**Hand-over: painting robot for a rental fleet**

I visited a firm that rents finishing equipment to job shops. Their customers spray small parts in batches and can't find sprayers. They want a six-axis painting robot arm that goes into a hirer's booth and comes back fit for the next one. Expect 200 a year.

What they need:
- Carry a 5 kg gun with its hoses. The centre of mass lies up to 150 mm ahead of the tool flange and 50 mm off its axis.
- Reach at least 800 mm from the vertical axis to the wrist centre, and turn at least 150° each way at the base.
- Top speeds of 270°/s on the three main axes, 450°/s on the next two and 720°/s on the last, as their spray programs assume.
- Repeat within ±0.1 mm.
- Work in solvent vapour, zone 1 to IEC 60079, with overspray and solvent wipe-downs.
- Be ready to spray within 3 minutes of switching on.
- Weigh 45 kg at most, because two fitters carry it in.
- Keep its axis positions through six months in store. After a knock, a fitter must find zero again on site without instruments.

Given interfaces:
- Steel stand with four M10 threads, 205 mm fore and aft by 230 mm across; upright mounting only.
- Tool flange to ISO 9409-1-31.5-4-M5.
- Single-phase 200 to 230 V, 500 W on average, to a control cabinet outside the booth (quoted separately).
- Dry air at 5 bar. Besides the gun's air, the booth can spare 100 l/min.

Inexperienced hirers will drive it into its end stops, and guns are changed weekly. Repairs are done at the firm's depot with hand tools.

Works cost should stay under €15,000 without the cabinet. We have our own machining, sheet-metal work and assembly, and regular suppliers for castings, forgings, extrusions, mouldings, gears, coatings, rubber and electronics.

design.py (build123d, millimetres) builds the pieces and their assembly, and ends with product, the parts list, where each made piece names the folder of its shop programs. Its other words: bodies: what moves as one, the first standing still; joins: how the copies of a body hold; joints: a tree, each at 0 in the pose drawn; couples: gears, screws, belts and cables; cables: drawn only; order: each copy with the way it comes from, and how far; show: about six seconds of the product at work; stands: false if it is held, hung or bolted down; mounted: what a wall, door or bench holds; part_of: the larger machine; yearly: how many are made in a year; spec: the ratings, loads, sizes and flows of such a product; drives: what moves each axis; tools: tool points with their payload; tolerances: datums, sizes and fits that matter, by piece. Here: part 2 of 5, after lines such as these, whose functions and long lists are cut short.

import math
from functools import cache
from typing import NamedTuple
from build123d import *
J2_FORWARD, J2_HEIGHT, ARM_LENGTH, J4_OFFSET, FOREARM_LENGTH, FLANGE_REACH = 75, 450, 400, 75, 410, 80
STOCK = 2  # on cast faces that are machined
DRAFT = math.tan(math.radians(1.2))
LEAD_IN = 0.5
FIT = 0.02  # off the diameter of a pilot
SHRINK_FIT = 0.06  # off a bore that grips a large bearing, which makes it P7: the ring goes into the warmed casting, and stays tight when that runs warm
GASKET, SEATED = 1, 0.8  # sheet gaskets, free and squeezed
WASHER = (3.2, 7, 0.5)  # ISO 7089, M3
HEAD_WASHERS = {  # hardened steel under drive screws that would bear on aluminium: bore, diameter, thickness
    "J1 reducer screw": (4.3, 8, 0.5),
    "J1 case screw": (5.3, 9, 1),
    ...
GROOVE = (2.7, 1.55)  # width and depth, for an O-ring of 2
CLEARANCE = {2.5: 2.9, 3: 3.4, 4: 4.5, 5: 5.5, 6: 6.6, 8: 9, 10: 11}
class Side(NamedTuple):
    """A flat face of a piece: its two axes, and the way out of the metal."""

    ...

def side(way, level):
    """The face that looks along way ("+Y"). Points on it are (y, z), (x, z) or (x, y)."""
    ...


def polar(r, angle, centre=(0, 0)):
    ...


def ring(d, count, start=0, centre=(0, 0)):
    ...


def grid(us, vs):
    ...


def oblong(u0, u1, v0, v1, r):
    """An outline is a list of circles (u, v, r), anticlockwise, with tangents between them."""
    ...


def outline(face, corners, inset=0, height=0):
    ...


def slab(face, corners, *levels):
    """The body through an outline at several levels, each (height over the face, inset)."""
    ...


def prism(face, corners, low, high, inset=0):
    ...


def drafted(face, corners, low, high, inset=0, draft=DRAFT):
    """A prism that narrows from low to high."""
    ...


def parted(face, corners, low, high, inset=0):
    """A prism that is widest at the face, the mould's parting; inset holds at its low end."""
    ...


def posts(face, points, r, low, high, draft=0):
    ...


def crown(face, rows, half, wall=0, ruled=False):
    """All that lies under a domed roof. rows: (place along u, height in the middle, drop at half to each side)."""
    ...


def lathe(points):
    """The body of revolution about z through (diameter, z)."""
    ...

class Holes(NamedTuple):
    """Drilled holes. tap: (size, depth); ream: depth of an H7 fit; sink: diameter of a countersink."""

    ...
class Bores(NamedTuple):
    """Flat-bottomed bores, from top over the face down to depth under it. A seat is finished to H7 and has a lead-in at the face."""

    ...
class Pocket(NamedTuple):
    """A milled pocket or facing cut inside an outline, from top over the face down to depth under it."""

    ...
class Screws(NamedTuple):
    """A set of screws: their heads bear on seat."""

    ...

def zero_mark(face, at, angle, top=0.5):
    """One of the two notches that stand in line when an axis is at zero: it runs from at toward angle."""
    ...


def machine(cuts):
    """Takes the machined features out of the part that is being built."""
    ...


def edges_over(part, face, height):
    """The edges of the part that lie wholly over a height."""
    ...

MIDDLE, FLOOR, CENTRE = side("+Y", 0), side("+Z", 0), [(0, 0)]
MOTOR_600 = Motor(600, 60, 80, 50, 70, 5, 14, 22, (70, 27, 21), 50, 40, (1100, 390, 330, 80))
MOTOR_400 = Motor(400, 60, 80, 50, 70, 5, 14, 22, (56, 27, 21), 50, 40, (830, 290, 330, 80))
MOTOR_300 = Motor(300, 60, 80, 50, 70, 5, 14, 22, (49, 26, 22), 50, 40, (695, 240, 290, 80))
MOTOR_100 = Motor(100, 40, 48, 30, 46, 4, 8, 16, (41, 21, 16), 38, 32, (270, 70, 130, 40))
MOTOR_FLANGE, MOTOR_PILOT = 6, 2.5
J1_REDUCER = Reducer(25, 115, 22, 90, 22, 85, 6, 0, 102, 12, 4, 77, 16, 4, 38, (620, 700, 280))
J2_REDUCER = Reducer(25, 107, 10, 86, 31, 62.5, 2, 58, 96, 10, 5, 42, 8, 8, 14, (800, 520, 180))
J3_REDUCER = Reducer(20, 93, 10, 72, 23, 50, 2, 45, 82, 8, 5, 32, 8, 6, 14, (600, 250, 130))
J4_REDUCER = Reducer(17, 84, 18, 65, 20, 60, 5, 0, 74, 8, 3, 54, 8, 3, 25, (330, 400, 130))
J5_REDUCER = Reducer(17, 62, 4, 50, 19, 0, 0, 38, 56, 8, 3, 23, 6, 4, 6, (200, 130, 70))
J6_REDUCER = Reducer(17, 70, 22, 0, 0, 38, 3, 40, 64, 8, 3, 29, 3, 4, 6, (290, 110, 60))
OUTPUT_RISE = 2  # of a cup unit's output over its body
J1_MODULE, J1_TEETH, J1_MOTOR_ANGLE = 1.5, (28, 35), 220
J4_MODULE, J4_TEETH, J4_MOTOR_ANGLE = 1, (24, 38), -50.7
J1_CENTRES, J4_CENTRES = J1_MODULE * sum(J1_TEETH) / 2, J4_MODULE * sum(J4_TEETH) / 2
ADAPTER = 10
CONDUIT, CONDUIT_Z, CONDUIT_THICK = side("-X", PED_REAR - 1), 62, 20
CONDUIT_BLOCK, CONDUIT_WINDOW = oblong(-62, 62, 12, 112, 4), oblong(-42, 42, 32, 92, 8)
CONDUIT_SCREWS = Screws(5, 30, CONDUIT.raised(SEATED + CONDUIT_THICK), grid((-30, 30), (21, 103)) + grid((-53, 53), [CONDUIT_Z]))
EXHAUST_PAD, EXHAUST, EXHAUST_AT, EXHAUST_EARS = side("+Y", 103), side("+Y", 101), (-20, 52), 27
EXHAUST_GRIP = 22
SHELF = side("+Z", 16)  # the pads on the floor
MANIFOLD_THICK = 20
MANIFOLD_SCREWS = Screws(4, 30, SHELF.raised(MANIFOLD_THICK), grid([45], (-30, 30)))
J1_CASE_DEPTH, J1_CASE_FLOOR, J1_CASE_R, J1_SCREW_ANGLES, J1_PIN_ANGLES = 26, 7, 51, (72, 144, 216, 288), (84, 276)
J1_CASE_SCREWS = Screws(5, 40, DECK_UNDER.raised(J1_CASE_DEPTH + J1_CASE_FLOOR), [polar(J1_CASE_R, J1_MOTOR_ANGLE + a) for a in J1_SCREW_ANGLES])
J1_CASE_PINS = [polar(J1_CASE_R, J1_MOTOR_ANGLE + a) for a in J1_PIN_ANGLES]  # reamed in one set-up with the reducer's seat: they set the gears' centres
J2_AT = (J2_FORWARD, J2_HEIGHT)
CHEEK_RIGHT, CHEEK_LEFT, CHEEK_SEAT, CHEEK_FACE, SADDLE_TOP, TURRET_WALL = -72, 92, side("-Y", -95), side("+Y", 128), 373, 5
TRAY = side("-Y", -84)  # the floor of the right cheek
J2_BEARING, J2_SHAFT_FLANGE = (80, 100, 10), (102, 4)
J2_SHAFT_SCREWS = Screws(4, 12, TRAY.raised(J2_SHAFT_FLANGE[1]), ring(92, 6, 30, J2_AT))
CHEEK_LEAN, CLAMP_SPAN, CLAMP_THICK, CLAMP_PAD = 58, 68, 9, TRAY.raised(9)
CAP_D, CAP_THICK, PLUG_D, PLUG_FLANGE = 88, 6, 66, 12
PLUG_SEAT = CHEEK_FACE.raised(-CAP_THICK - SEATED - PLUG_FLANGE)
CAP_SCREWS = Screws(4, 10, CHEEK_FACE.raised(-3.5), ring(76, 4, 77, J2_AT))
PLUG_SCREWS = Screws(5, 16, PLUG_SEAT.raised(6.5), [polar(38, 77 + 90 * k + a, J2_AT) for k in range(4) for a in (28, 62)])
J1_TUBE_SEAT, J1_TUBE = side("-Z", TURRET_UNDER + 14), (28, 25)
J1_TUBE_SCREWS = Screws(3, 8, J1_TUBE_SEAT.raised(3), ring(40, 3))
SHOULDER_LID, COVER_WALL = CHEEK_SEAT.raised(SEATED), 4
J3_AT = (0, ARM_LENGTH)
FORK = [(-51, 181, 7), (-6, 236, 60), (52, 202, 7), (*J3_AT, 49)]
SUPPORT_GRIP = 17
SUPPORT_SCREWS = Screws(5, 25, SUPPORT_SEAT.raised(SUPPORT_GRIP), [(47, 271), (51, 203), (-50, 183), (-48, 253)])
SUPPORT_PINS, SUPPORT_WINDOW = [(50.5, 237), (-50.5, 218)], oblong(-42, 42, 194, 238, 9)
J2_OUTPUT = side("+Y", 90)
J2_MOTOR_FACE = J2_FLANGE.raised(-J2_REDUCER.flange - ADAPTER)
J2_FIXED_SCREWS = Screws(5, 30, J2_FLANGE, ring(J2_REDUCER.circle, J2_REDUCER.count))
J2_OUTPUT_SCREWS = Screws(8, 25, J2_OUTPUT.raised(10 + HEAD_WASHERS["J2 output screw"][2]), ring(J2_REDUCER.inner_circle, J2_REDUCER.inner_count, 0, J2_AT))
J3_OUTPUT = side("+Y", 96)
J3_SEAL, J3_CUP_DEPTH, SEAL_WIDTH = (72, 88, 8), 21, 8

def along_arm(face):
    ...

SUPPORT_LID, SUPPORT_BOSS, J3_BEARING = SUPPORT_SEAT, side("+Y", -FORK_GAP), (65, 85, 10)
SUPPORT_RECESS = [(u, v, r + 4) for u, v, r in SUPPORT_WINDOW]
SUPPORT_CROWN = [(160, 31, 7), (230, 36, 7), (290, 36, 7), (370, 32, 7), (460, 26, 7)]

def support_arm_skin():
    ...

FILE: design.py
@cache
def support_arm_room():
    with BuildPart() as room:
        add(slab(SUPPORT_LID, FORK, (4.5, 5), (40, 7.5)))
        add(crown(along_arm(SUPPORT_LID), SUPPORT_CROWN, 66, COVER_WALL), mode=Mode.INTERSECT)
        add(posts(SUPPORT_LID, SUPPORT_SCREWS.points, 10, 0, 40), mode=Mode.SUBTRACT)
        add(posts(SUPPORT_LID, SUPPORT_PINS, 6.5, 0, 14), mode=Mode.SUBTRACT)
        add(prism(SUPPORT_LID, [(*J3_AT, 48)], 0, 8), mode=Mode.SUBTRACT)
        add(prism(SUPPORT_LID, SUPPORT_WINDOW, -STOCK - 1, 6))
        add(prism(SUPPORT_LID, [(*J3_AT, 39.5)], -16, 10))
    return room.part


SUPPORT_ARM_CUTS = [
    Pocket(SUPPORT_LID.flipped(), oblong(-72, 72, 160, 310, 10)),
    Pocket(SUPPORT_LID.flipped(), SUPPORT_RECESS, SEATED, 0.5),
    Pocket(SUPPORT_BOSS, [(*J3_AT, 60)]),
    Bores(SUPPORT_BOSS, [J3_AT], J3_BEARING[1] - SHRINK_FIT, SEAL_WIDTH + J3_BEARING[2], 0.5, seat=True),
    Holes(SUPPORT_LID.flipped(), SUPPORT_PINS, 5, 10, ream=8.5),
    *SUPPORT_SCREWS.notches(FORK, 21, 12),
    SUPPORT_SCREWS.clear(SUPPORT_GRIP),
]


def make_support_arm():
    with BuildPart() as arm:
        add(support_arm_skin())
        add(support_arm_room(), mode=Mode.SUBTRACT)
        machine(SUPPORT_ARM_CUTS)
    return arm.part


# ---------------------------------------------------------------- elbow
ELBOW_HALF, ELBOW_FRONT, ELBOW_TOP, ELBOW_WALL = 53, side("+X", 79), 125, 5
ELBOW_LEFT, ELBOW_RIGHT, J4_AT = side("+Y", ELBOW_HALF), side("-Y", -ELBOW_HALF), (0, J4_OFFSET)
CAP_FACE = Side(Vector(-44, 0, 44), Vector(1, 0, 1).normalized(), Vector(0, 1, 0), Vector(-1, 0, 1).normalized())
ELBOW_PLAN = [(0, 0, 54), (60, 17, -6), (78, 27, 3), (78, ELBOW_TOP - 3, 3), (36, ELBOW_TOP - 3, 3), (-81, 5, 3), (-68, -9, 17)]
ELBOW_CAP = oblong(-56, 114, -ELBOW_HALF, ELBOW_HALF, 6)
ELBOW_CAP_SCREWS = Screws(4, 12, CAP_FACE.raised(SEATED + 4.5), grid((-47, 106), (-45, 45)) + grid([24], (-47.5, 47.5)))
BELLY = Side(Vector(0, 0, -54).rotate(Axis.Y, 26), Vector(1, 0, 0).rotate(Axis.Y, 26), Vector(0, 1, 0), Vector(0, 0, -1).rotate(Axis.Y, 26))
BELLY_PLATE, BELLY_WINDOW, BELLY_THICK = oblong(-57, -8, -42, 42, 4), oblong(-45, -20, -28, 28, 6), 2
BELLY_SCREWS = Screws(3, 8, BELLY.raised(SEATED + BELLY_THICK), grid((-51, -14), (-35, 35)), "ISO7380")
ELBOW_HOLES = Screws(5, 6, side("+Z", ELBOW_TOP + 0.5), grid([54], (-37, 37)))
J3_FLANGE = J3_OUTPUT.raised(-OUTPUT_RISE - J3_REDUCER.body)
J3_MOTOR_FACE = J3_FLANGE.raised(-J3_REDUCER.flange - ADAPTER)
J3_WEB = 10
J3_FIXED_SCREWS = Screws(5, 30, J3_FLANGE, ring(J3_REDUCER.circle, J3_REDUCER.count, 22.5))
J3_SHAFT_SEAT, J3_SHAFT_FLANGE = ELBOW_RIGHT.raised(-3), (92, 5)
J3_SHAFT_SCREWS = Screws(4, 12, J3_SHAFT_SEAT.raised(J3_SHAFT_FLANGE[1]), ring(80, 6), "ISO10642")
J4_SEAT, J4_INSIDE = ELBOW_FRONT.raised(-2), side("-X", 67)
J4_FIXED_SCREWS = Screws(3, 16, J4_INSIDE, ring(J4_REDUCER.inner_circle, J4_REDUCER.inner_count, J4_MOTOR_ANGLE + 22.5, J4_AT))
J4_CASE_DEPTH, J4_CASE_FLOOR, J4_CASE_R, J4_SCREW_ANGLES, J4_PIN_ANGLES = 14, 6, 36, (40, 130, 220), (55, 235)
J4_CASE_SCREWS = Screws(3, 25, J4_INSIDE.raised(J4_CASE_DEPTH + J4_CASE_FLOOR), [polar(J4_CASE_R, a, J4_AT) for a in J4_SCREW_ANGLES])
J4_CASE_PINS = [polar(J4_CASE_R, a, J4_AT) for a in J4_PIN_ANGLES]  # reamed in one set-up with the reducer's seat: they set the gears' centres
J4_BOSSES = [(*polar(J4_CASE_R, a, J4_AT), 6) for a in sorted(J4_SCREW_ANGLES + J4_PIN_ANGLES)]
J4_PAD = [*J4_BOSSES[:3], (*J4_AT, 34), *J4_BOSSES[3:], (*J4_AT, 34)]
# J3's buffer stands on the left side, and meets the fork arm's front or rear edge a degree past each end of the range.
J3_BUFFER, J3_STOP = (14, 11), Screws(6, 10, ELBOW_LEFT.raised(-0.5), [polar(76, 34.7)])


@cache
def elbow_skin():
    with BuildPart() as skin:
        add(parted(MIDDLE, ELBOW_PLAN, -ELBOW_HALF, ELBOW_HALF))
        fillet(edges_over(skin, ELBOW_LEFT, -0.1) + edges_over(skin, ELBOW_RIGHT, -0.1), 1.5)
        for way in (1, -1):  # the lower front corners are bevelled
            add(Solid.extrude(Face(Wire.make_polygon([(58, 54 * way, 42), (58, 54 * way, 20), (58, 46 * way, 20)])), (30, 0, 0)), mode=Mode.SUBTRACT)
        add(posts(J3_STOP.seat, J3_STOP.points, 8.5, -8.5, STOCK, DRAFT))
    return skin.part


@cache
def elbow_room():
    inside = ELBOW_HALF - ELBOW_WALL
    with BuildPart() as room:
        add(prism(MIDDLE, [(0, 0, 48), (55, 36, -6), (66, 45, 3), (66, ELBOW_TOP - 9, 3), (36, ELBOW_TOP - 9, 3), (-72, 8, 3), (-64, -7, 11)], -inside, inside))
        add(prism(CAP_FACE, ELBOW_CAP, -12, STOCK + 3, 7))
        add(prism(J4_INSIDE, oblong(-60, 60, 0, 140, 3), -22, -1), mode=Mode.SUBTRACT)
        add(prism(J4_INSIDE, J4_PAD, -2, STOCK, 0.5), mode=Mode.SUBTRACT)
        add(prism(FLOOR, oblong(-90, 90, -60, 60, 3), ELBOW_TOP - 5, 140) & prism(CAP_FACE, oblong(-90, 140, -70, 70, 3), -60, -6), mode=Mode.SUBTRACT)
        add(posts(CAP_FACE, ELBOW_CAP_SCREWS.points, 5, -14, STOCK + 4), mode=Mode.SUBTRACT)
        add(posts(ELBOW_HOLES.seat, ELBOW_HOLES.points, 6, -12, 0), mode=Mode.SUBTRACT)
        add(posts(BELLY, BELLY_SCREWS.points, 4.5, -10, 0), mode=Mode.SUBTRACT)
        add([prism(MIDDLE, [(0, 0, 52)], *ends) for ends in ((J3_MOTOR_FACE.origin.Y - J3_WEB, 60), (-43, -60))], mode=Mode.SUBTRACT)
        add(posts(J3_STOP.seat, J3_STOP.points, 7, -10.5, 0), mode=Mode.SUBTRACT)
        add(prism(MIDDLE, oblong(30, 68, 29, 50, 3), -42, 40.5) - prism(J4_INSIDE, J4_PAD, -2, STOCK, 0.5))
        add(prism(MIDDLE, [(0, 0, 27)], -ELBOW_HALF - 1, ELBOW_HALF + 1))
        add(prism(ELBOW_FRONT, [(*J4_AT, 20)], -20, STOCK + 3))
    return room.part


ELBOW_CUTS = [
    Pocket(ELBOW_FRONT, oblong(-66, 66, 10, 140, 10), top=4),
    Bores(ELBOW_FRONT, [J4_AT], J4_REDUCER.body_d, 2, 0.5, seat=True),
    Bores(J4_SEAT, [J4_AT], 44, 13, 0.5),
    Holes(J4_SEAT, J4_FIXED_SCREWS.points, CLEARANCE[3], 12.5),
    Holes(ELBOW_FRONT, J4_CASE_PINS, 4, 15.5, ream=14.5),
    zero_mark(ELBOW_FRONT, (ELBOW_HALF - 2.5, J4_OFFSET), 0),
    Bores(ELBOW_LEFT, CENTRE, J3_REDUCER.flange_d, ELBOW_HALF - J3_MOTOR_FACE.origin.Y, 0.5, seat=True),
    Pocket(J3_MOTOR_FACE, oblong(-31.5, 31.5, -31.5, 31.5, 8), J3_WEB + 1, 0.5),
    J3_FIXED_SCREWS.tapped(J3_REDUCER.flange + ADAPTER, through=J3_WEB),
    J3_STOP.sunk(STOCK + 1, 18),
    J3_STOP.tapped(0, through=10.5),
    zero_mark(ELBOW_LEFT, (0, 56), 90, 1.5),
    Bores(ELBOW_RIGHT, CENTRE, J3_SHAFT_FLANGE[0], 3, 0.5, seat=True),
    Bores(J3_SHAFT_SEAT, CENTRE, 66, 8, 0.5),
    J3_SHAFT_SCREWS.tapped(J3_SHAFT_FLANGE[1], through=7),
    Pocket(CAP_FACE, oblong(-75, 130, -66, 66, 10), top=5),
    ELBOW_CAP_SCREWS.tapped(SEATED + 4.5),
    Pocket(J4_INSIDE, J4_PAD),
    J4_FIXED_SCREWS.sunk(0.5, 6.6, HEAD_WASHERS["J4 reducer screw"][2]),
    J4_CASE_SCREWS.tapped(J4_CASE_DEPTH + J4_CASE_FLOOR),
    Pocket(BELLY, oblong(-75, 30, -66, 66, 10)),
    Pocket(BELLY, BELLY_WINDOW, 9, 0.5),
    BELLY_SCREWS.tapped(SEATED + BELLY_THICK),
    ELBOW_HOLES.tapped(0),
]


def make_elbow_housing():
    with BuildPart() as elbow:
        add(elbow_skin())
        add(elbow_room(), mode=Mode.SUBTRACT)
        machine(ELBOW_CUTS)
    return elbow.part


ELBOW_LID = side("+Z", 0)  # the cap is drawn lying on its rim
ELBOW_CAP_PLACE = CAP_FACE.place(0, 0, SEATED)
ELBOW_ROOF = [(-60, 2, 3), (-5, 45, 5), (104, 14, 3), (118, 4, 3)]


@cache
def elbow_cap_skin():
    with BuildPart() as skin:
        add(slab(ELBOW_LID, ELBOW_CAP, (-STOCK, 0), (50, 3)))
        add(crown(ELBOW_LID, ELBOW_ROOF, 58, ruled=True), mode=Mode.INTERSECT)
    return skin.part


@cache
def elbow_cap_room():
    with BuildPart() as room:
        add(slab(ELBOW_LID, oblong(-49, 107, -48.5, 48.5, 6), (-STOCK - 1, 0), (50, 3)))
        add(crown(ELBOW_LID, ELBOW_ROOF, 58, 5, ruled=True), mode=Mode.INTERSECT)
        add(posts(ELBOW_LID, ELBOW_CAP_SCREWS.points, 9.5, 45, -STOCK - 2, 1.5 * DRAFT), mode=Mode.SUBTRACT)
    return room.part


ELBOW_CAP_CUTS = [
    Pocket(ELBOW_LID.flipped(), oblong(-70, 128, -66, 66, 10)),
    *ELBOW_CAP_SCREWS.seen_from(ELBOW_CAP_PLACE).notches(ELBOW_CAP, 32, 9.5),
    ELBOW_CAP_SCREWS.seen_from(ELBOW_CAP_PLACE).clear(4.5),
]


def make_elbow_cap():
    with BuildPart() as cap:
        add(elbow_cap_skin())
        add(elbow_cap_room(), mode=Mode.SUBTRACT)
        machine(ELBOW_CAP_CUTS)
    return cap.part


# ---------------------------------------------------------------- spacer
SPACER_REAR, SPACER_FRONT, SPACER_SEAM, SPACER_SECTION = side("-X", 83), side("+X", 167), 125, oblong(-51, 51, -49.5, 49.5, 5)
J4_FLANGE = J4_SEAT.raised(J4_REDUCER.body).flipped()
J4_OUTPUT, J4_SEAL = J4_FLANGE.raised(-J4_REDUCER.flange), (65, 85, 8)
J4_OUTPUT_SCREWS = Screws(3, 25, J4_FLANGE, ring(J4_REDUCER.circle, J4_REDUCER.count, 22.5))
J4_TUBE_SEAT, J4_TUBE = side("+X", 129), (18, 15.5)
J4_TUBE_SCREWS = Screws(3, 8, J4_TUBE_SEAT.raised(3), ring(32, 3))
SPACER_SCREWS = Screws(5, 50, side("-X", 126), grid((-35, 35), (-39, 39)))
SPACER_PINS, SPACER_O_RING = grid([0], (-41, 41)), (62, 2)


@cache
def spacer_skin():
    """The parting leaves a fine ridge round its middle."""
    rear, front = SPACER_REAR.origin.X - SPACER_SEAM - STOCK, SPACER_FRONT.origin.X - SPACER_SEAM + STOCK
    return slab(side("+X", SPACER_SEAM), SPACER_SECTION, (rear, 0), (-0.6, rear * DRAFT), (0, rear * DRAFT - 0.6), (0.6, rear * DRAFT), (front, 0))


@cache
def spacer_room():
    axis, web = side("+X", 0), J4_TUBE_SEAT.origin.X + STOCK
    with BuildPart() as room:
        add(prism(axis, SPACER_SECTION, web, SPACER_FRONT.origin.X - 7, 4.5))
        add([prism(axis, oblong(y - 7 - 20 * (y < 0), y + 7 + 20 * (y > 0), z - 7 - 20 * (z < 0), z + 7 + 20 * (z > 0), 7), web, 170) for y, z in SPACER_SCREWS.points], mode=Mode.SUBTRACT)
        add(posts(SPACER_FRONT, SPACER_PINS, 6, -14, 0), mode=Mode.SUBTRACT)
        add(lathe([(0, 80), (80, 80), (80, 113), (56, 113), (56, 118), (14, 118), (14, web), (54, web), (54, 170), (0, 170)]).moved(axis.place()))
    return room.part


SPACER_CUTS = [
    Pocket(SPACER_REAR, oblong(-65, 65, -65, 65, 10)),
    Bores(SPACER_REAR, CENTRE, J4_SEAL[1], J4_SEAL[2], 0.5, seat=True),
    Bores(J4_OUTPUT, CENTRE, J4_REDUCER.flange_d + 0.4, 0, 25),
    Bores(J4_OUTPUT, CENTRE, J4_REDUCER.pilot_d, J4_REDUCER.pilot + 0.5, 0.5, seat=True),
    J4_OUTPUT_SCREWS.tapped(J4_REDUCER.flange),
    zero_mark(SPACER_REAR, (48.5, 0), 0),
    SPACER_SCREWS.sunk(44, 11, HEAD_WASHERS["Spacer screw"][2]),
    Pocket(SPACER_FRONT, oblong(-65, 65, -65, 65, 10)),
    Pocket(SPACER_FRONT, [(0, 0, SPACER_O_RING[0] / 2 + GROOVE[0])], GROOVE[1], 0.5, [(0, 0, SPACER_O_RING[0] / 2)]),
    Bores(J4_TUBE_SEAT, CENTRE, 44, 0),
    Bores(J4_TUBE_SEAT, CENTRE, J4_TUBE[0], 12, 0.5, seat=True),
    J4_TUBE_SCREWS.tapped(3, through=8.5),
    Holes(SPACER_FRONT, SPACER_SCREWS.points, CLEARANCE[5], 42),
    Holes(SPACER_FRONT, SPACER_PINS, 4, 8, ream=6.5),
]


def make_spacer():
    with BuildPart() as spacer:
        add(spacer_skin())
        add(spacer_room(), mode=Mode.SUBTRACT)
        machine(SPACER_CUTS)
    return spacer.part


# ---------------------------------------------------------------- forearm
J5_AT = (FOREARM_LENGTH, 0)
FOREARM_PLAN = [(174, -45.5, 4), (255, 950.5, 1000), (*J5_AT, 38.5), (255, -950.5, 1000), (174, 45.5, 4)]
FOREARM_HALF, FOREARM_WALL, SLOT_HALF, CHEEK_FLOOR, BOSS_HALF = 44, 4.5, 36, 39.5, 26.5
FOREARM_LEFT, FOREARM_RIGHT, FOREARM_REAR = side("+Y", FOREARM_HALF), side("-Y", -FOREARM_HALF), SPACER_FRONT.flipped()
FOREARM_LID, FOREARM_RISE, FOREARM_GRIP = FOREARM_LEFT.raised(SEATED), 10.2, 4.5  # a cover's rim, and the heights of its crown, which clears the pulleys, and of its screw seats
FOREARM_SCREWS = Screws(3, 10, FOREARM_LID.raised(FOREARM_GRIP), [(x, z * way) for x, z in ((176, 44.5), (285, 44.5), (349, 40.5), (389, 36.5)) for way in (1, -1)] + [polar(34.5, a, J5_AT) for a in (-60, 0, 60)])
OTHER_SIDE = Rot(180, 0, 0)  # the right cover, motor and belt are the left ones, turned over
BELT_PITCH, BELT_LENGTH, PULLEY_TEETH, WRIST_MOTOR_Z = 3, 333, 24, 20.5
BELT_CENTRES = (BELT_LENGTH - PULLEY_TEETH * BELT_PITCH) / 2
WRIST_MOTOR_AT = (FOREARM_LENGTH - math.sqrt(BELT_CENTRES**2 - WRIST_MOTOR_Z**2), WRIST_MOTOR_Z)
LEDGE, LEDGE_X, BRACKET_SHEET = side("+Y", 33), (WRIST_MOTOR_AT[0] - 33, WRIST_MOTOR_AT[0] + 33), 4
LEDGE_WIDTH = 8  # the ledges freeze with the walls that they join
BRACKET_SCREWS = Screws(3, 10, LEDGE.raised(BRACKET_SHEET + WASHER[2]), grid(LEDGE_X, (8, 33)))
J5_SEAT, J5_BEARING = side("+Y", 36), (30, 47, 9)
J5_SEAL, TRUNNION_SEAL = (J5_REDUCER.body_d, 62, 5), (32, J5_BEARING[1], 4)  # one on each side, between the booth and the bearings
J5_FIXED_SCREWS = Screws(3, 10, J5_SEAT.raised(J5_REDUCER.flange), ring(J5_REDUCER.circle, J5_REDUCER.count, -9, J5_AT))
AIR_PORTS = Screws(5, 5, side("+Z", 49.5), [(208 + 8 * k, 21 if k % 2 else 9) for k in range(7)], "ISO7380")
FOREARM_PLUG = (300, -8)


def wrist_gap(grown=0):
    """The slot in which the wrist swings."""
    shape = [(329, -66, 6), (470, -66, 6), (470, 66, 6), (329, 66, 6), (345, 18, -7), (345, -18, -7)]
    return prism(MIDDLE, shape, -SLOT_HALF - grown, SLOT_HALF + grown, -grown)


@cache
def forearm_skin():
    half = FOREARM_HALF + STOCK
    with BuildPart() as skin:
        add(parted(MIDDLE, FOREARM_PLAN, -half, half))
        add(parted(MIDDLE, oblong(FOREARM_REAR.origin.X - STOCK, 180, -45.5, 45.5, 2), -41, 41))
        add(wrist_gap(), mode=Mode.SUBTRACT)
        add([prism(MIDDLE, [(*J5_AT, 35)], BOSS_HALF * way, (SLOT_HALF + 1) * way) for way in (1, -1)])
    return skin.part


@cache
def forearm_room():
    past = FOREARM_HALF + STOCK + 1
    with BuildPart() as room:
        add(prism(MIDDLE, FOREARM_PLAN, -past, past, FOREARM_WALL))
        add(prism(MIDDLE, oblong(150, 180, -60, 60, 3), -60, 60), mode=Mode.SUBTRACT)
        add(wrist_gap(CHEEK_FLOOR - SLOT_HALF), mode=Mode.SUBTRACT)
        add([post for way in (1, -1) for post in posts(MIDDLE, FOREARM_SCREWS.points, 3.6, 32 * way, 50 * way)], mode=Mode.SUBTRACT)
        add([prism(MIDDLE, oblong(x - LEDGE_WIDTH / 2, x + LEDGE_WIDTH / 2, -60, 60, 3), 19 * way, (LEDGE.origin.Y + STOCK) * way) for x in LEDGE_X for way in (1, -1)], mode=Mode.SUBTRACT)
        add(posts(FOREARM_REAR, SPACER_SCREWS.points, 6.5, -17, 0), mode=Mode.SUBTRACT)
        add(prism(FOREARM_REAR, [(0, 0, 22)], -20, STOCK + 1))
        add([prism(MIDDLE, [(*J5_AT, J5_BEARING[1] / 2 - STOCK - 0.5)], BOSS_HALF * way, past * way) for way in (1, -1)])
    return room.part


def forearm_side_cuts(turn):
    """What the left and the right side have alike."""
    return [
        Pocket(FOREARM_LEFT.seen_from(turn), oblong(155, 462, -64, 64, 10)),
        FOREARM_SCREWS.seen_from(turn).tapped(SEATED + FOREARM_GRIP),
        *(Pocket(LEDGE.seen_from(turn), oblong(x - 11, x + 11, -6, 41.5, 3)) for x in LEDGE_X),
        BRACKET_SCREWS.seen_from(turn).tapped(BRACKET_SHEET + WASHER[2]),
    ]


FOREARM_CUTS = [
    *forearm_side_cuts(Location()),
    Bores(J5_SEAT, [J5_AT], J5_REDUCER.flange_d + 0.6, 0, 9),
    Bores(J5_SEAT, [J5_AT], J5_REDUCER.body_d, 10.5, 0.5, seat=True),
    J5_FIXED_SCREWS.tapped(J5_REDUCER.flange),
    *forearm_side_cuts(OTHER_SIDE),
    Bores(side("-Y", -CHEEK_FLOOR), [J5_AT], J5_BEARING[1], 14, 0.5, seat=True),
    Pocket(FOREARM_REAR, oblong(-55, 55, -60, 60, 10), top=4),
    SPACER_SCREWS.tapped(FOREARM_REAR.origin.X - SPACER_SCREWS.seat.origin.X),
    Holes(FOREARM_REAR, SPACER_PINS, 4, 8, ream=6.5),
    AIR_PORTS.sunk(2, 10.5),
    AIR_PORTS.tapped(0, through=5),
    Pocket(side("+Z", 47.5), [(*FOREARM_PLUG, 14)], 0, 4, [(*FOREARM_PLUG, 11.5)]),
    zero_mark(side("+Z", 38.5), (FOREARM_LENGTH, SLOT_HALF + 3), -90, 1.5),
]


def make_forearm():
    with BuildPart() as forearm:
        add(forearm_skin())
        add(forearm_room(), mode=Mode.SUBTRACT)
        machine(FOREARM_CUTS)
    return forearm.part


FOREARM_CROWN, FOREARM_COVER_WALL = [(160, FOREARM_RISE, 3), (460, FOREARM_RISE, 3)], 3.4
TOOL_HOLES = Screws(3, 4.2, FOREARM_LID.raised(FOREARM_RISE), grid([FOREARM_LENGTH], (-30.5, 30.5)))


@cache
def forearm_cover_skin():
    with BuildPart() as skin:
        add(drafted(FOREARM_LID, FOREARM_PLAN, -STOCK, 12, draft=2 * DRAFT))
        add(crown(FOREARM_LID, FOREARM_CROWN, 56), mode=Mode.INTERSECT)
        fillet(edges_over(skin, FOREARM_LID, 4), 2)
        add(posts(FOREARM_LID, TOOL_HOLES.points, 4.5, 7, FOREARM_RISE, 4 * DRAFT))
    return skin.part


@cache
def forearm_cover_room():
    with BuildPart() as room:
        add(drafted(FOREARM_LID, FOREARM_PLAN, -STOCK - 1, 12, FOREARM_WALL, 2 * DRAFT))
        add(crown(FOREARM_LID, FOREARM_CROWN, 56, FOREARM_COVER_WALL), mode=Mode.INTERSECT)
        add(posts(FOREARM_LID, FOREARM_SCREWS.points, 7, 10, -STOCK - 2, 2 * DRAFT), mode=Mode.SUBTRACT)
        add(posts(FOREARM_LID, TOOL_HOLES.points, 6, 10, -STOCK - 2, 2 * DRAFT), mode=Mode.SUBTRACT)
        add(posts(FOREARM_LID, NAME_SCREWS.points, 4, 10, 3, 2 * DRAFT), mode=Mode.SUBTRACT)
    return room.part


FOREARM_COVER_CUTS = [Pocket(FOREARM_LID.flipped(), oblong(155, 462, -64, 64, 10)), *FOREARM_SCREWS.notches(FOREARM_PLAN, 6, 7.5), FOREARM_SCREWS.clear(FOREARM_GRIP), TOOL_HOLES.tapped(0)]
NAME_PLATE, PLATE_THICK = oblong(202, 351, -22, 16, 2), 0.8
NAME_SEAT = FOREARM_LID.raised(FOREARM_RISE - PLATE_THICK)
NAME_SCREWS = Screws(2.5, 4, NAME_SEAT.raised(PLATE_THICK), grid((206, 347), (-18, 12)), "ISO7380")
NAME_CUTS = [Pocket(NAME_SEAT, oblong(201, 352, -36, 36, 6.5), top=1.5), NAME_SCREWS.tapped(PLATE_THICK)]


@cache
def make_left_forearm_cover():
    with BuildPart() as cover:
        add(forearm_cover_skin())
        add(forearm_cover_room(), mode=Mode.SUBTRACT)
        machine(FOREARM_COVER_CUTS)
    return cover.part


def make_right_forearm_cover():
    """The same casting, with a seat for the name plate."""
    with BuildPart() as cover:
        add(make_left_forearm_cover())
        machine(NAME_CUTS)
    return cover.part


# ---------------------------------------------------------------- wrist
WRIST_R, WRIST_HALF, NECK_D, NECK = 43, 25, 70, side("+X", 52)
J5_OUTPUT = J5_SEAT.raised(-J5_REDUCER.body - OUTPUT_RISE)
J5_OUTPUT_SCREWS = Screws(4, 10, J5_OUTPUT.raised(-4.5 - HEAD_WASHERS["J5 output screw"][2]).flipped(), ring(J5_REDUCER.inner_circle, 8, 67.5)[: J5_REDUCER.inner_count])  # open toward J6's mitre gear
TRUNNION_SEAT, TRUNNION_FLANGE, TRUNNION_SPIGOT, TRUNNION_GRIP = side("-Y", -19), (46, 7), 32, 4.5
TRUNNION_SCREWS = Screws(2.5, 10, TRUNNION_SEAT.raised(TRUNNION_GRIP), ring(39, 6, 30))
J6_FIXED_SCREWS = Screws(3, 25, NECK.raised(J6_REDUCER.flange - 2.5), ring(J6_REDUCER.circle, J6_REDUCER.count, 22.5))


@cache
def wrist_skin():
    with BuildPart() as skin:
        with BuildSketch(Plane.XY):
            with BuildLine():
                Polyline((WRIST_R - 1.5, 20), (WRIST_R - 5.5, WRIST_HALF), (0, WRIST_HALF), (0, -WRIST_HALF), (WRIST_R - 5.5, -WRIST_HALF), (WRIST_R - 1.5, -20))
                ThreePointArc((WRIST_R - 1.5, -20), (WRIST_R, 0), (WRIST_R - 1.5, 20))
            make_face()
        revolve(axis=Axis.Y)
        add(lathe([(0, 22), (46, 22), (49, 36.5), (NECK_D, 41), (NECK_D, NECK.origin.X + STOCK), (0, NECK.origin.X + STOCK)]).moved(side("+X", 0).place()))
    return skin.part


@cache
def wrist_room():
    with BuildPart() as room:
        add(prism(MIDDLE, [(0, 0, WRIST_R - 6)], -10.5, 9))
        add(prism(MIDDLE, [(0, 0, 14)], -WRIST_HALF - 1, 0))
        add(prism(NECK, [(0, 0, 11)], -40, STOCK + 1))
    return room.part

WRIST_CUTS = [
    Pocket(NECK, [(0, 0, 46)]),
    Bores(NECK, CENTRE, J6_REDUCER.pilot_d, J6_REDUCER.pilot + 0.5, 0.5, seat=True),
    Bores(NECK.raised(-3), CENTRE, 26, 24, 0.5),
    J6_FIXED_SCREWS.tapped(J6_REDUCER.flange - 2.5),
    zero_mark(NECK, (0, NECK_D / 2 - 1.5), 90),
    Bores(side("+Y", WRIST_HALF), CENTRE, J5_SEAL[1], J5_SEAL[2] + 0.5, 0.5, seat=True),
    Bores(J5_OUTPUT.raised(1.5), CENTRE, J5_REDUCER.body_d + 2, 0, 3.5),
    zero_mark(side("+Y", WRIST_HALF), (0, 35), 90, 1.5),
    Bores(J5_OUTPUT.raised(1.5), CENTRE, J5_REDUCER.output_d, 1.5, 0.5, seat=True),
    Holes(J5_OUTPUT, J5_OUTPUT_SCREWS.points, CLEARANCE[4], 6.5),
    Bores(TRUNNION_SEAT, CENTRE, TRUNNION_FLANGE[0] + 1, 0, 7),
    Bores(TRUNNION_SEAT, CENTRE, TRUNNION_SPIGOT, 10, 0.5, seat=True),
    Bores(J5_OUTPUT_SCREWS.seat, CENTRE, 31.6, HEAD_WASHERS["J5 output screw"][2], 4),
    TRUNNION_SCREWS.tapped(TRUNNION_GRIP),
]


def make_wrist_body():
    with BuildPart() as wrist:
        add(wrist_skin())
        add(wrist_room(), mode=Mode.SUBTRACT)
        machine(WRIST_CUTS)
    return wrist.part


# ---------------------------------------------------------------- turned pieces but for the cap, the exhaust and the tool flange
class Turned(NamedTuple):
    """A piece on its own z axis from z = 0: outside and inside are steps, each (diameter, z where it ends); diameter 0 is solid."""

    outside: list
    inside: list = ()
    edge: float = LEAD_IN

    def contour(self, steps, way):
        """The (diameter, z) along the steps, with a chamfer on each edge that stands out; way: 1 outside, -1 inside."""
        free, points, start = -way * 1000, [], 0
        sizes = [free, *(d for d, _ in steps), free]
        for before, (d, end), after in zip(sizes, steps, sizes[2:]):
            first, last = (min(self.edge, abs(d - other) / 4, (end - start) / 3) if d and way * (d - other) > 0 else 0 for other in (before, after))
            points += [(d - 2 * way * first, start), (d, start + first)] if first else [(d, start)]
            points += [(d, end - last), (d - 2 * way * last, end)] if last else [(d, end)]
            start = end
        return points

    def section(self):
        inside = self.contour(self.inside or [(0, self.outside[-1][1])], -1)
        return [(d / 2, z) for d, z in self.contour(self.outside, 1) + inside[::-1]]


def revolved(points, cuts=()):
    """A piece that is turned to a half section of (radius, z), and then machined."""
    with BuildPart() as part:
        with BuildSketch(Plane.XZ):
            Polygon(*points, align=None)
        revolve(axis=Axis.Z)
        if cuts:
            machine(cuts)
    return part.part


def up(z):
    return side("+Z", z)


def down(z):
    return side("-Z", z)


def drilled_for(screws, place, through):
    """Clearance holes in a piece that stands at place."""
    return screws.seen_from(place).clear(through)


J2_MOTOR_PLACE = J2_MOTOR_FACE.place()
J3_MOTOR_PLACE = J3_MOTOR_FACE.place()
J2_MOTOR_TURN, J3_MOTOR_TURN = -143, 180  # each socket lies at the edge of the harness
J2_O_RING, J3_O_RING = (80, 2), (54, 2)


def motor_points(motor, turn=0):
    return ring(motor.circle, 4 if motor.frame == 60 else 2, 45 + turn)


def motor_screws(motor, length):
    return Screws(motor.screw, length, down(-MOTOR_FLANGE), motor_points(motor))


def adapter(reducer, motor, o_ring, turn, fixed, place):
    """The steps and cuts of the plate between a motor and its reducer."""
    steps = Turned([(reducer.flange_d - 2 * FIT, ADAPTER), (reducer.pilot_d - FIT, ADAPTER + reducer.pilot)], [(motor.pilot, MOTOR_PILOT + 0.5), (30, ADAPTER + reducer.pilot)])
    groove = Pocket(up(ADAPTER), [(0, 0, o_ring[0] / 2 + GROOVE[0])], GROOVE[1], 0.5, [(0, 0, o_ring[0] / 2)])
    flange = fixed.seen_from(place)
    return steps, [groove, Holes(flange.seat.raised(-reducer.flange), flange.points, CLEARANCE[fixed.size], ADAPTER + 0.3), Screws(5, 0, up(ADAPTER), motor_points(motor, turn)).tapped(0, through=ADAPTER)]


J2_ADAPTER, J2_ADAPTER_CUTS = adapter(J2_REDUCER, MOTOR_600, J2_O_RING, J2_MOTOR_TURN, J2_FIXED_SCREWS, J2_MOTOR_PLACE)
J3_ADAPTER, J3_ADAPTER_CUTS = adapter(J3_REDUCER, MOTOR_300, J3_O_RING, J3_MOTOR_TURN, J3_FIXED_SCREWS, J3_MOTOR_PLACE)


def make_j2_motor_adapter():
    return revolved(J2_ADAPTER.section(), J2_ADAPTER_CUTS)


def make_j3_motor_adapter():
    return revolved(J3_ADAPTER.section(), J3_ADAPTER_CUTS)


PLUG_PLACE = J2_OUTPUT.place(*J2_AT, -1.5)
PLUG_NECK = PLUG_SEAT.origin.Y - J2_OUTPUT.origin.Y + 1.5
PLUG = Turned([(PLUG_D - FIT, PLUG_NECK), (CAP_D, PLUG_NECK + PLUG_FLANGE)], [(J2_REDUCER.output_d, 1.5), (20, 11.5), (58, PLUG_NECK + PLUG_FLANGE)])
PLUG_CUTS = [drilled_for(J2_OUTPUT_SCREWS, PLUG_PLACE, 12), PLUG_SCREWS.seen_from(PLUG_PLACE).sunk(6, 9.5, HEAD_WASHERS["J2 hub screw"][2]), drilled_for(PLUG_SCREWS, PLUG_PLACE, 6.5), CAP_SCREWS.seen_from(PLUG_PLACE).tapped(CAP_THICK - 3.5 + SEATED)]


def make_j2_output_hub():
    return revolved(PLUG.section(), PLUG_CUTS)


CAP_PLACE = CHEEK_FACE.place(*J2_AT, -CAP_THICK)
CAP = Turned([(CAP_D, CAP_THICK)])
CAP_CUTS = [CAP_SCREWS.seen_from(CAP_PLACE).sunk(4, 8.5), drilled_for(CAP_SCREWS, CAP_PLACE, 2.5)]


def make_shoulder_cap():
    return revolved(CAP.section(), CAP_CUTS)


J2_SHAFT_PLACE = TRAY.flipped().place(*J2_AT, -J2_SHAFT_FLANGE[1])
J2_SHAFT = Turned([J2_SHAFT_FLANGE, (J2_BEARING[0] - 0.01, 38)], [(72, 38)], 0.8)
J2_SHAFT_CUTS = [drilled_for(J2_SHAFT_SCREWS, J2_SHAFT_PLACE, J2_SHAFT_FLANGE[1])]


def make_j2_hollow_shaft():
    return revolved(J2_SHAFT.section(), J2_SHAFT_CUTS)


J3_SHAFT_PLACE = J3_SHAFT_SEAT.place()
J3_SHAFT = Turned([(J3_SHAFT_FLANGE[0] - FIT, J3_SHAFT_FLANGE[1]), (J3_BEARING[0] - 0.01, 25)], [(58, 25)], 0.8)
J3_SHAFT_CUTS = [drilled_for(J3_SHAFT_SCREWS, J3_SHAFT_PLACE, J3_SHAFT_FLANGE[1])]


def make_j3_hollow_shaft():
    return revolved(J3_SHAFT.section(), J3_SHAFT_CUTS)


J1_TUBE_PLACE = J1_TUBE_SEAT.place(0, 0, -10)
J1_GUIDE = Turned([(J1_TUBE[0] - 0.05, 10), (48, 13), (J1_TUBE[0], 109)], [(J1_TUBE[1] - 1, 109)])
J1_GUIDE_CUTS = [drilled_for(J1_TUBE_SCREWS, J1_TUBE_PLACE, 3)]
J4_TUBE_PLACE = J4_TUBE_SEAT.flipped().place(0, 0, -3)
J4_GUIDE = Turned([(40, 3), (J4_TUBE[0] - 0.05, 84)], [(J4_TUBE[1] - 1, 84)])
J4_GUIDE_CUTS = [drilled_for(J4_TUBE_SCREWS, J4_TUBE_PLACE, 3)]


def make_j1_guide_tube():
    return revolved(J1_GUIDE.section(), J1_GUIDE_CUTS)


def make_j4_guide_tube():
    return revolved(J4_GUIDE.section(), J4_GUIDE_CUTS)


TRUNNION_PLACE, SMALL_BEARING = TRUNNION_SEAT.place(0, 0, -3), (6, 15, 5)
TRUNNION = Turned([(TRUNNION_SPIGOT - FIT, 3), (TRUNNION_FLANGE[0], 3 + TRUNNION_FLANGE[1]), (TRUNNION_SEAL[0], 14.5), (J5_BEARING[0] + 0.01, 24)], [(SMALL_BEARING[1] - 0.01, 8), (12.5, 19), (SMALL_BEARING[1] - 0.01, 24)], 0.3)
TRUNNION_CUTS = [TRUNNION_SCREWS.seen_from(TRUNNION_PLACE).sunk(2.9, 5), drilled_for(TRUNNION_SCREWS, TRUNNION_PLACE, TRUNNION_GRIP)]


def make_wrist_trunnion():
    return revolved(TRUNNION.section(), TRUNNION_CUTS)


FLAT = 0.5  # depth of the flats under set screws
CROSS_SHAFT_PLACE, CROSS_SHAFT = side("-Y", -8).place(), Turned([(SMALL_BEARING[0] - 0.01, 40.6)], edge=0.3)
CROSS_SHAFT_CUTS = [Pocket(side("+X", SMALL_BEARING[0] / 2 - FLAT), oblong(-8, 8, z0, z1, 3), top=1) for z0, z1 in ((-3, 10), (33, 46))]


def make_j6_cross_shaft():
    return revolved(CROSS_SHAFT.section(), CROSS_SHAFT_CUTS)


# ISO 9409-1-31.5-4-M5: pilot 40 h7, recess 20 H7 and 6 deep, four M5 and one 5 H7 on 31.5
TOOL_THICK = 11
TOOL_PLACE = side("+X", FLANGE_REACH - TOOL_THICK).place()
TOOL = Turned([(40, TOOL_THICK)], [(16, 2), (6, TOOL_THICK - 6), (20, TOOL_THICK)], 0.4)
TOOL_SCREWS = Screws(4, 12, side("+X", FLANGE_REACH - 4.5), [polar(J6_REDUCER.inner_circle / 2, a) for a in (0, 180, 270)])
TOOL_CUTS = [
    TOOL_SCREWS.seen_from(TOOL_PLACE).sunk(5, 7.4),
    drilled_for(TOOL_SCREWS, TOOL_PLACE, TOOL_THICK - 4.5),
    Holes(up(TOOL_THICK), ring(31.5, 4, 45), 4.2, TOOL_THICK + 0.3, (5, 8)),
    Holes(up(TOOL_THICK), ring(31.5, 1, 90), 5, 8.2, ream=7),
]


def make_tool_flange():
    return revolved(TOOL.section(), TOOL_CUTS)


EXHAUST_PLACE, SEAT_THICK, SWITCH_THREAD = EXHAUST.place(*EXHAUST_AT, SEATED), 7, (16, 10)
SEAT_PLACE, SEAT = EXHAUST_PLACE * Pos(0, 0, -8), Turned([(25.95, 8), (72, 8 + SEAT_THICK)], [(14, 8 + SEAT_THICK)])
SEAT_CUTS = [Holes(up(8 + SEAT_THICK), ring(2 * EXHAUST_EARS, 2), CLEARANCE[5], SEAT_THICK + 0.3), Holes(down(0), CENTRE, 14, 8 + SEAT_THICK, (SWITCH_THREAD[0], SWITCH_THREAD[1] + 3))]
DOME_PLACE, DOME_R, DOME_HEIGHT, DOME_SHOULDER, DOME_ROOM = EXHAUST_PLACE * Pos(0, 0, SEAT_THICK), 32, 30, 25, (36, 17)
DOME_SCREWS = Screws(5, 30, up(EXHAUST_GRIP - SEAT_THICK), ring(2 * EXHAUST_EARS, 2))
POPPET_DISC = 3
POPPET, SPRING = Turned([(26, POPPET_DISC), (10, 7)], edge=0.4), (0.8, 12, 17)  # spring: wire, outer diameter, fitted length
SPRING_SQUEEZE = 3  # 1.3 N on the seat: it opens at 8 kPa
SPRING_SEAT = Bores(down(DOME_ROOM[1]), CENTRE, SPRING[1] + 0.5, POPPET_DISC + SPRING[2] - DOME_ROOM[1], 0.5)
DOME_CUTS = [Pocket(down(0), oblong(-9, 9, 10, 42, 4.5), 7, 0.5), SPRING_SEAT, *DOME_SCREWS.notches([(0, 0, DOME_R)], 15, 11), DOME_SCREWS.clear(15)]


def make_exhaust_seat():
    return revolved(SEAT.section(), SEAT_CUTS)


def make_exhaust_dome():
    with BuildPart() as dome:
        Cylinder(DOME_R, DOME_HEIGHT, align=(Align.CENTER, Align.CENTER, Align.MIN))
        fillet(dome.edges().sort_by(Axis.Z)[-1], DOME_SHOULDER)
        Cylinder(DOME_ROOM[0] / 2, DOME_ROOM[1], align=(Align.CENTER, Align.CENTER, Align.MIN), mode=Mode.SUBTRACT)
        machine(DOME_CUTS)
    return dome.part


def make_relief_poppet():
    return revolved(POPPET.section())


def make_relief_spring():
    wire, outer, length = SPRING
    return revolved(Turned([(outer, length)], [(outer - 2 * wire, length)], 0).section())


# ---------------------------------------------------------------- spur gears
BACKLASH = 0.03  # off each gear: 0.025 of lost motion at full reach


class Gear(NamedTuple):
    """Teeth from z = 0 to width, then the hub."""

    module: float
    teeth: int
    width: float
    bore: float
    hub_d: float = 0
    hub: float = 0
    set_screw: float = 0
    keyway: float = 0  # its depth in the hub

    def blank(self):
        length = self.width + self.hub
        return Turned([(self.module * (self.teeth + 2), self.width)] + [(self.hub_d, length)] * bool(self.hub), [(self.bore, length)], 0.3)

    def cuts(self):
        wall = (self.hub_d - self.bore) / 2
        return [Screws(self.set_screw, 0, side("+X", self.hub_d / 2), [(0, self.width + self.hub / 2)]).tapped(0, through=wall)] if self.set_screw else []


def tooth_outline(module, teeth, backlash=BACKLASH, z=0, size=1):
    """Involute teeth of 20 degrees, the first on the x axis."""
    pitch = module * teeth / 2
    base, root, tip = pitch * math.cos(math.radians(20)), pitch - 1.25 * module, pitch + module
    involute = lambda r: math.degrees(math.tan(a := math.acos(min(base / r, 1))) - a)
    half = lambda r: 90 / teeth - math.degrees(backlash / 2 / pitch) + involute(pitch) - involute(r)
    radii = [root + (tip - root) * k / 5 for k in range(6)]
    spot = lambda r, angle: (*polar(r * size, angle), z)
    edges = []
    for a in (360 * k / teeth for k in range(teeth)):
        edges += [
            Edge.make_spline([spot(r, a - half(r)) for r in radii]),
            Edge.make_three_point_arc(spot(tip, a - half(tip)), spot(tip, a), spot(tip, a + half(tip))),
            Edge.make_spline([spot(r, a + half(r)) for r in radii[::-1]]),
            Edge.make_three_point_arc(spot(root, a + half(root)), spot(root, a + 180 / teeth), spot(root, a + 360 / teeth - half(root))),
        ]
    return Wire(edges)


KEY_SIZE, KEY_LENGTH = 5, 10
FULL_KEY, LOW_KEY = (5, 3, 2.3), (3, 1.9, 1.2)  # DIN 6885-1, and DIN 6885-3 for the hollow shafts: height, depth in the shaft, depth in the hub


def keyway(bore, length, depth=FULL_KEY[2]):
    return Solid.make_box(bore / 2 + depth, KEY_SIZE, length + 2, Plane((0, -KEY_SIZE / 2, -1)))


def spur_gear(gear):
    with BuildPart() as part:
        extrude(Face(tooth_outline(gear.module, gear.teeth)), gear.width, dir=(0, 0, 1))
        if gear.hub:
            add(prism(FLOOR, [(0, 0, gear.hub_d / 2)], gear.width, gear.width + gear.hub))
            chamfer(part.edges().sort_by(Axis.Z)[-1], 0.3)
        length = gear.width + gear.hub
        add(lathe([(0, 0), *gear.blank().contour(gear.blank().inside, -1), (0, length)]), mode=Mode.SUBTRACT)
        if gear.set_screw:
            machine(gear.cuts())
        if gear.keyway:
            add(keyway(gear.bore, length, gear.keyway), mode=Mode.SUBTRACT)
    return part.part


# Each wheel is pressed onto its hollow shaft over a key, and its set screw locks the key.
J1_PINION, J1_GEAR = Gear(J1_MODULE, J1_TEETH[0], 12, MOTOR_400.shaft, 25, 6.5, keyway=FULL_KEY[2]), Gear(J1_MODULE, J1_TEETH[1], 11, J1_REDUCER.shaft, 48, 9, 4, LOW_KEY[2])
J4_PINION, J4_GEAR = Gear(J4_MODULE, J4_TEETH[0], 7, MOTOR_100.shaft, 16, 6, 3), Gear(J4_MODULE, J4_TEETH[1], 7, J4_REDUCER.shaft, 34, 7, 3, LOW_KEY[2])


def make_j1_pinion():
    return spur_gear(J1_PINION)


def make_j1_gear():
    return spur_gear(J1_GEAR)


def make_j4_pinion():
    return spur_gear(J4_PINION)


def make_j4_gear():
    return spur_gear(J4_GEAR)


# ---------------------------------------------------------------- milled pieces but for the conduit block
def block(plan, thick, cuts, face=FLOOR):
    with BuildPart() as part:
        extrude(Face(outline(face, plan)), thick, dir=face.out)
        machine(cuts)
    return part.part


# A gear case is drawn on the motor's face, with the joint's axis at the origin. The wheel's room opens at the top, where its rim lies all round
# on the casting's facing; the pinion runs in the motor's blind bore; a lip seal closes the floor round the guide tube.
J1_CASE_PLACE = Rot(0, 0, J1_MOTOR_ANGLE) * Pos(0, 0, J1_CASE_SCREWS.seat.origin.Z)
J1_CASE_HEIGHT, J4_CASE_HEIGHT = J1_CASE_DEPTH + J1_CASE_FLOOR, J4_CASE_DEPTH + J4_CASE_FLOOR
J1_CASE = [(72, -24.5, 5.5), (72, 24.5, 5.5), *((*polar(J1_CASE_R, a), 6) for a in sorted(J1_SCREW_ANGLES + J1_PIN_ANGLES))]
J4_CASE_PLACE = side("+X", J4_CASE_SCREWS.seat.origin.X).place(*J4_AT)
J4_MOTOR_AT = polar(J4_CENTRES, J4_MOTOR_ANGLE)
J4_EARS = motor_points(MOTOR_100)
J4_CASE = [(0, 0, 40), *((J4_MOTOR_AT[0] + x, J4_MOTOR_AT[1] + y, r) for x, y, r in ((*J4_EARS[1], 4.5), (0, 0, 18.5), (*J4_EARS[0], 4.5)))]
J1_TUBE_SEAL, J4_TUBE_SEAL, CASE_ROOF = (J1_TUBE[0], 35, 4), (J4_TUBE[0], 24, 4), 2.5
# Fresh grease goes in at the nipple, and the old comes out at the plug.
J1_NIPPLE, J1_DRAIN = Screws(6, 5.5, down(0), [polar(33, -80)]), Screws(6, 6, down(0), [polar(33, 180)], "ISO4026")
J4_NIPPLE, J4_DRAIN = Screws(6, 5.5, down(0), [polar(23, 170)]), Screws(6, 6, down(0), [polar(23, 20)], "ISO4026")
# The tie brackets: thickness, the screw's distance from the tongue, and for each its bundle's radius and the way it lies from the axis.
TIE_SHEET, TIE_HOLE, J1_TIE, J4_TIE, FOREARM_TIE = 2, 7.5, (11.8, 140), (6.5, 90), (6.5, 0)


def tie_screw(tie, face, length=8):
    return Screws(3, length, face.raised(TIE_SHEET), [polar(tie[0] + TIE_SHEET + TIE_HOLE, tie[1])])


def case_cuts(height, floor, room, seal, motor, at, screws, pins, pin, *tapped):
    tube = seal[0] + 1
    return [
        Bores(up(height), CENTRE, room, height - floor, 0.5),
        Bores(up(floor), CENTRE, seal[1], seal[2], 0.5, seat=True),
        Holes(down(0), CENTRE, tube, floor - seal[2] + 0.5) if tube <= 25 else Bores(down(0), CENTRE, tube, floor - seal[2] + 0.5, 0.5),
        Bores(down(0), [at], motor.pilot, height - CASE_ROOF, 0.5, seat=True),
        screws.clear(height),
        Holes(screws.seat, pins, pin, height + 1.5, ream=height + 0.5),
        Screws(motor.screw, 0, down(0), [(at[0] + x, at[1] + y) for x, y in motor_points(motor)]).tapped(0, through=floor),
        *(hole.tapped(-hole.seat.origin.Z, through=floor) for hole in tapped),
    ]


J1_CASE_CUTS = [J1_CASE_SCREWS.seen_from(J1_CASE_PLACE).sunk(0.5, 9.5, HEAD_WASHERS["J1 case screw"][2])] + case_cuts(
    J1_CASE_HEIGHT, J1_CASE_FLOOR, 86, J1_TUBE_SEAL, MOTOR_400, (J1_CENTRES, 0), J1_CASE_SCREWS.seen_from(J1_CASE_PLACE), J1_CASE_PINS, 5, J1_NIPPLE, J1_DRAIN, tie_screw(J1_TIE, down(0))
)
J4_CASE_CUTS = case_cuts(
    J4_CASE_HEIGHT, J4_CASE_FLOOR, 61, J4_TUBE_SEAL, MOTOR_100, J4_MOTOR_AT, J4_CASE_SCREWS.seen_from(J4_CASE_PLACE), J4_CASE_PINS, 4, J4_NIPPLE, J4_DRAIN, tie_screw(J4_TIE, down(0))
)


def make_j1_gear_case():
    return block(J1_CASE, J1_CASE_HEIGHT, J1_CASE_CUTS)


def make_j4_gear_case():
    return block(J4_CASE, J4_CASE_HEIGHT, J4_CASE_CUTS)


CONDUIT_LID, CONDUIT_BORE, HUB_THREAD, TRIGGER_PORT = CONDUIT.raised(SEATED), 44, 14, (-34, 40)
CONDUIT_INSIDE = CONDUIT_LID.raised(CONDUIT_THICK - 8).flipped()
CONDUIT_CUTS = [
    Pocket(CONDUIT_LID.flipped(), CONDUIT_WINDOW, CONDUIT_THICK - 8, 0.5),
    Screws(5, 0, CONDUIT_INSIDE, [TRIGGER_PORT]).tapped(0, through=8),
    Bores(CONDUIT_SCREWS.seat, [(0, CONDUIT_Z)], CONDUIT_BORE, 8.5, 0.5, seat=True),
    CONDUIT_SCREWS.clear(CONDUIT_THICK),
]


def make_conduit_block():
    return block(CONDUIT_BLOCK, CONDUIT_THICK, CONDUIT_CUTS, CONDUIT_LID)


MANIFOLD, MANIFOLD_TOP, MANIFOLD_REAR, GALLERY_Z = oblong(28, 60, -37, 37, 3), MANIFOLD_SCREWS.seat, side("-X", 28), 25
VALVE_AT, SWITCH_AT, GALLERY_X = (44, -14), (45, 11), 38
# The purge and the valve have an air line each, so that the gun keeps its 5 bar while the purge is throttled.
MANIFOLD_PORTS = PURGE_OUT, PURGE_IN, PILOT_IN = [(y, GALLERY_Z) for y in (-2, 10, VALVE_AT[1])]
VALVE_SCREWS = Screws(3, 16, MANIFOLD_TOP.raised(11), grid([51], (VALVE_AT[1] - 5, VALVE_AT[1] + 5)))
SWITCH_SCREWS = Screws(3, 8, MANIFOLD_TOP.raised(3), grid((32, 56), [SWITCH_AT[1] + 7]))
MANIFOLD_CUTS = [
    MANIFOLD_SCREWS.clear(MANIFOLD_THICK),
    VALVE_SCREWS.tapped(11),
    SWITCH_SCREWS.tapped(3),
    Holes(MANIFOLD_TOP, [(GALLERY_X, VALVE_AT[1])], 3, 12),
    Holes(side("+Y", 37), [(GALLERY_X, GALLERY_Z)], 5, 41, (6, 8)),
    Holes(MANIFOLD_REAR, MANIFOLD_PORTS, 4.2, 11, (5, 6.5)),
]


def make_manifold():
    return block(MANIFOLD, MANIFOLD_THICK, MANIFOLD_CUTS, SHELF)


# Side by side under the clamps: what each serves, and its diameter.
RIBBON = {"J2 power": 5.5, "J3 power": 5, "J4 encoder": 4, "J4 power": 4.5, "J3 encoder": 4, "purge": 4, "J5 power": 4.5, "J6 power": 4.5, "J5 encoder": 4, "J6 encoder": 4, "J2 encoder": 4}
J2_CONNECTOR, WRIST_CONNECTOR = (9, 9, 24), (10, 9, 26)  # in-line plug and socket, mated: across the ribbon, thick, long
NIP = 0.2  # each groove is shallower than its cable by this
LANES = [J2_CONNECTOR[0] + 0.5 if name.startswith("J2") else d + 0.3 for name, d in RIBBON.items()]
GROOVES = {name: (sum(LANES) / 2 - sum(LANES[:k]) - LANES[k] / 2, d - NIP) for k, (name, d) in enumerate(RIBBON.items())}
CLAMP = oblong(-CLAMP_SPAN / 2 - 5.5, CLAMP_SPAN / 2 + 5.5, -6, 6, 3)
CLAMP_CUTS = [Pocket(down(0), [(s, v, depth / 2 + 0.45) for v in (-7.5, 7.5)], depth, 0.5) for s, depth in GROOVES.values()] + [Holes(down(0), ring(CLAMP_SPAN, 2), CLEARANCE[4], CLAMP_THICK + 0.3)]


def make_harness_clamp():
    return block(CLAMP, CLAMP_THICK, CLAMP_CUTS)
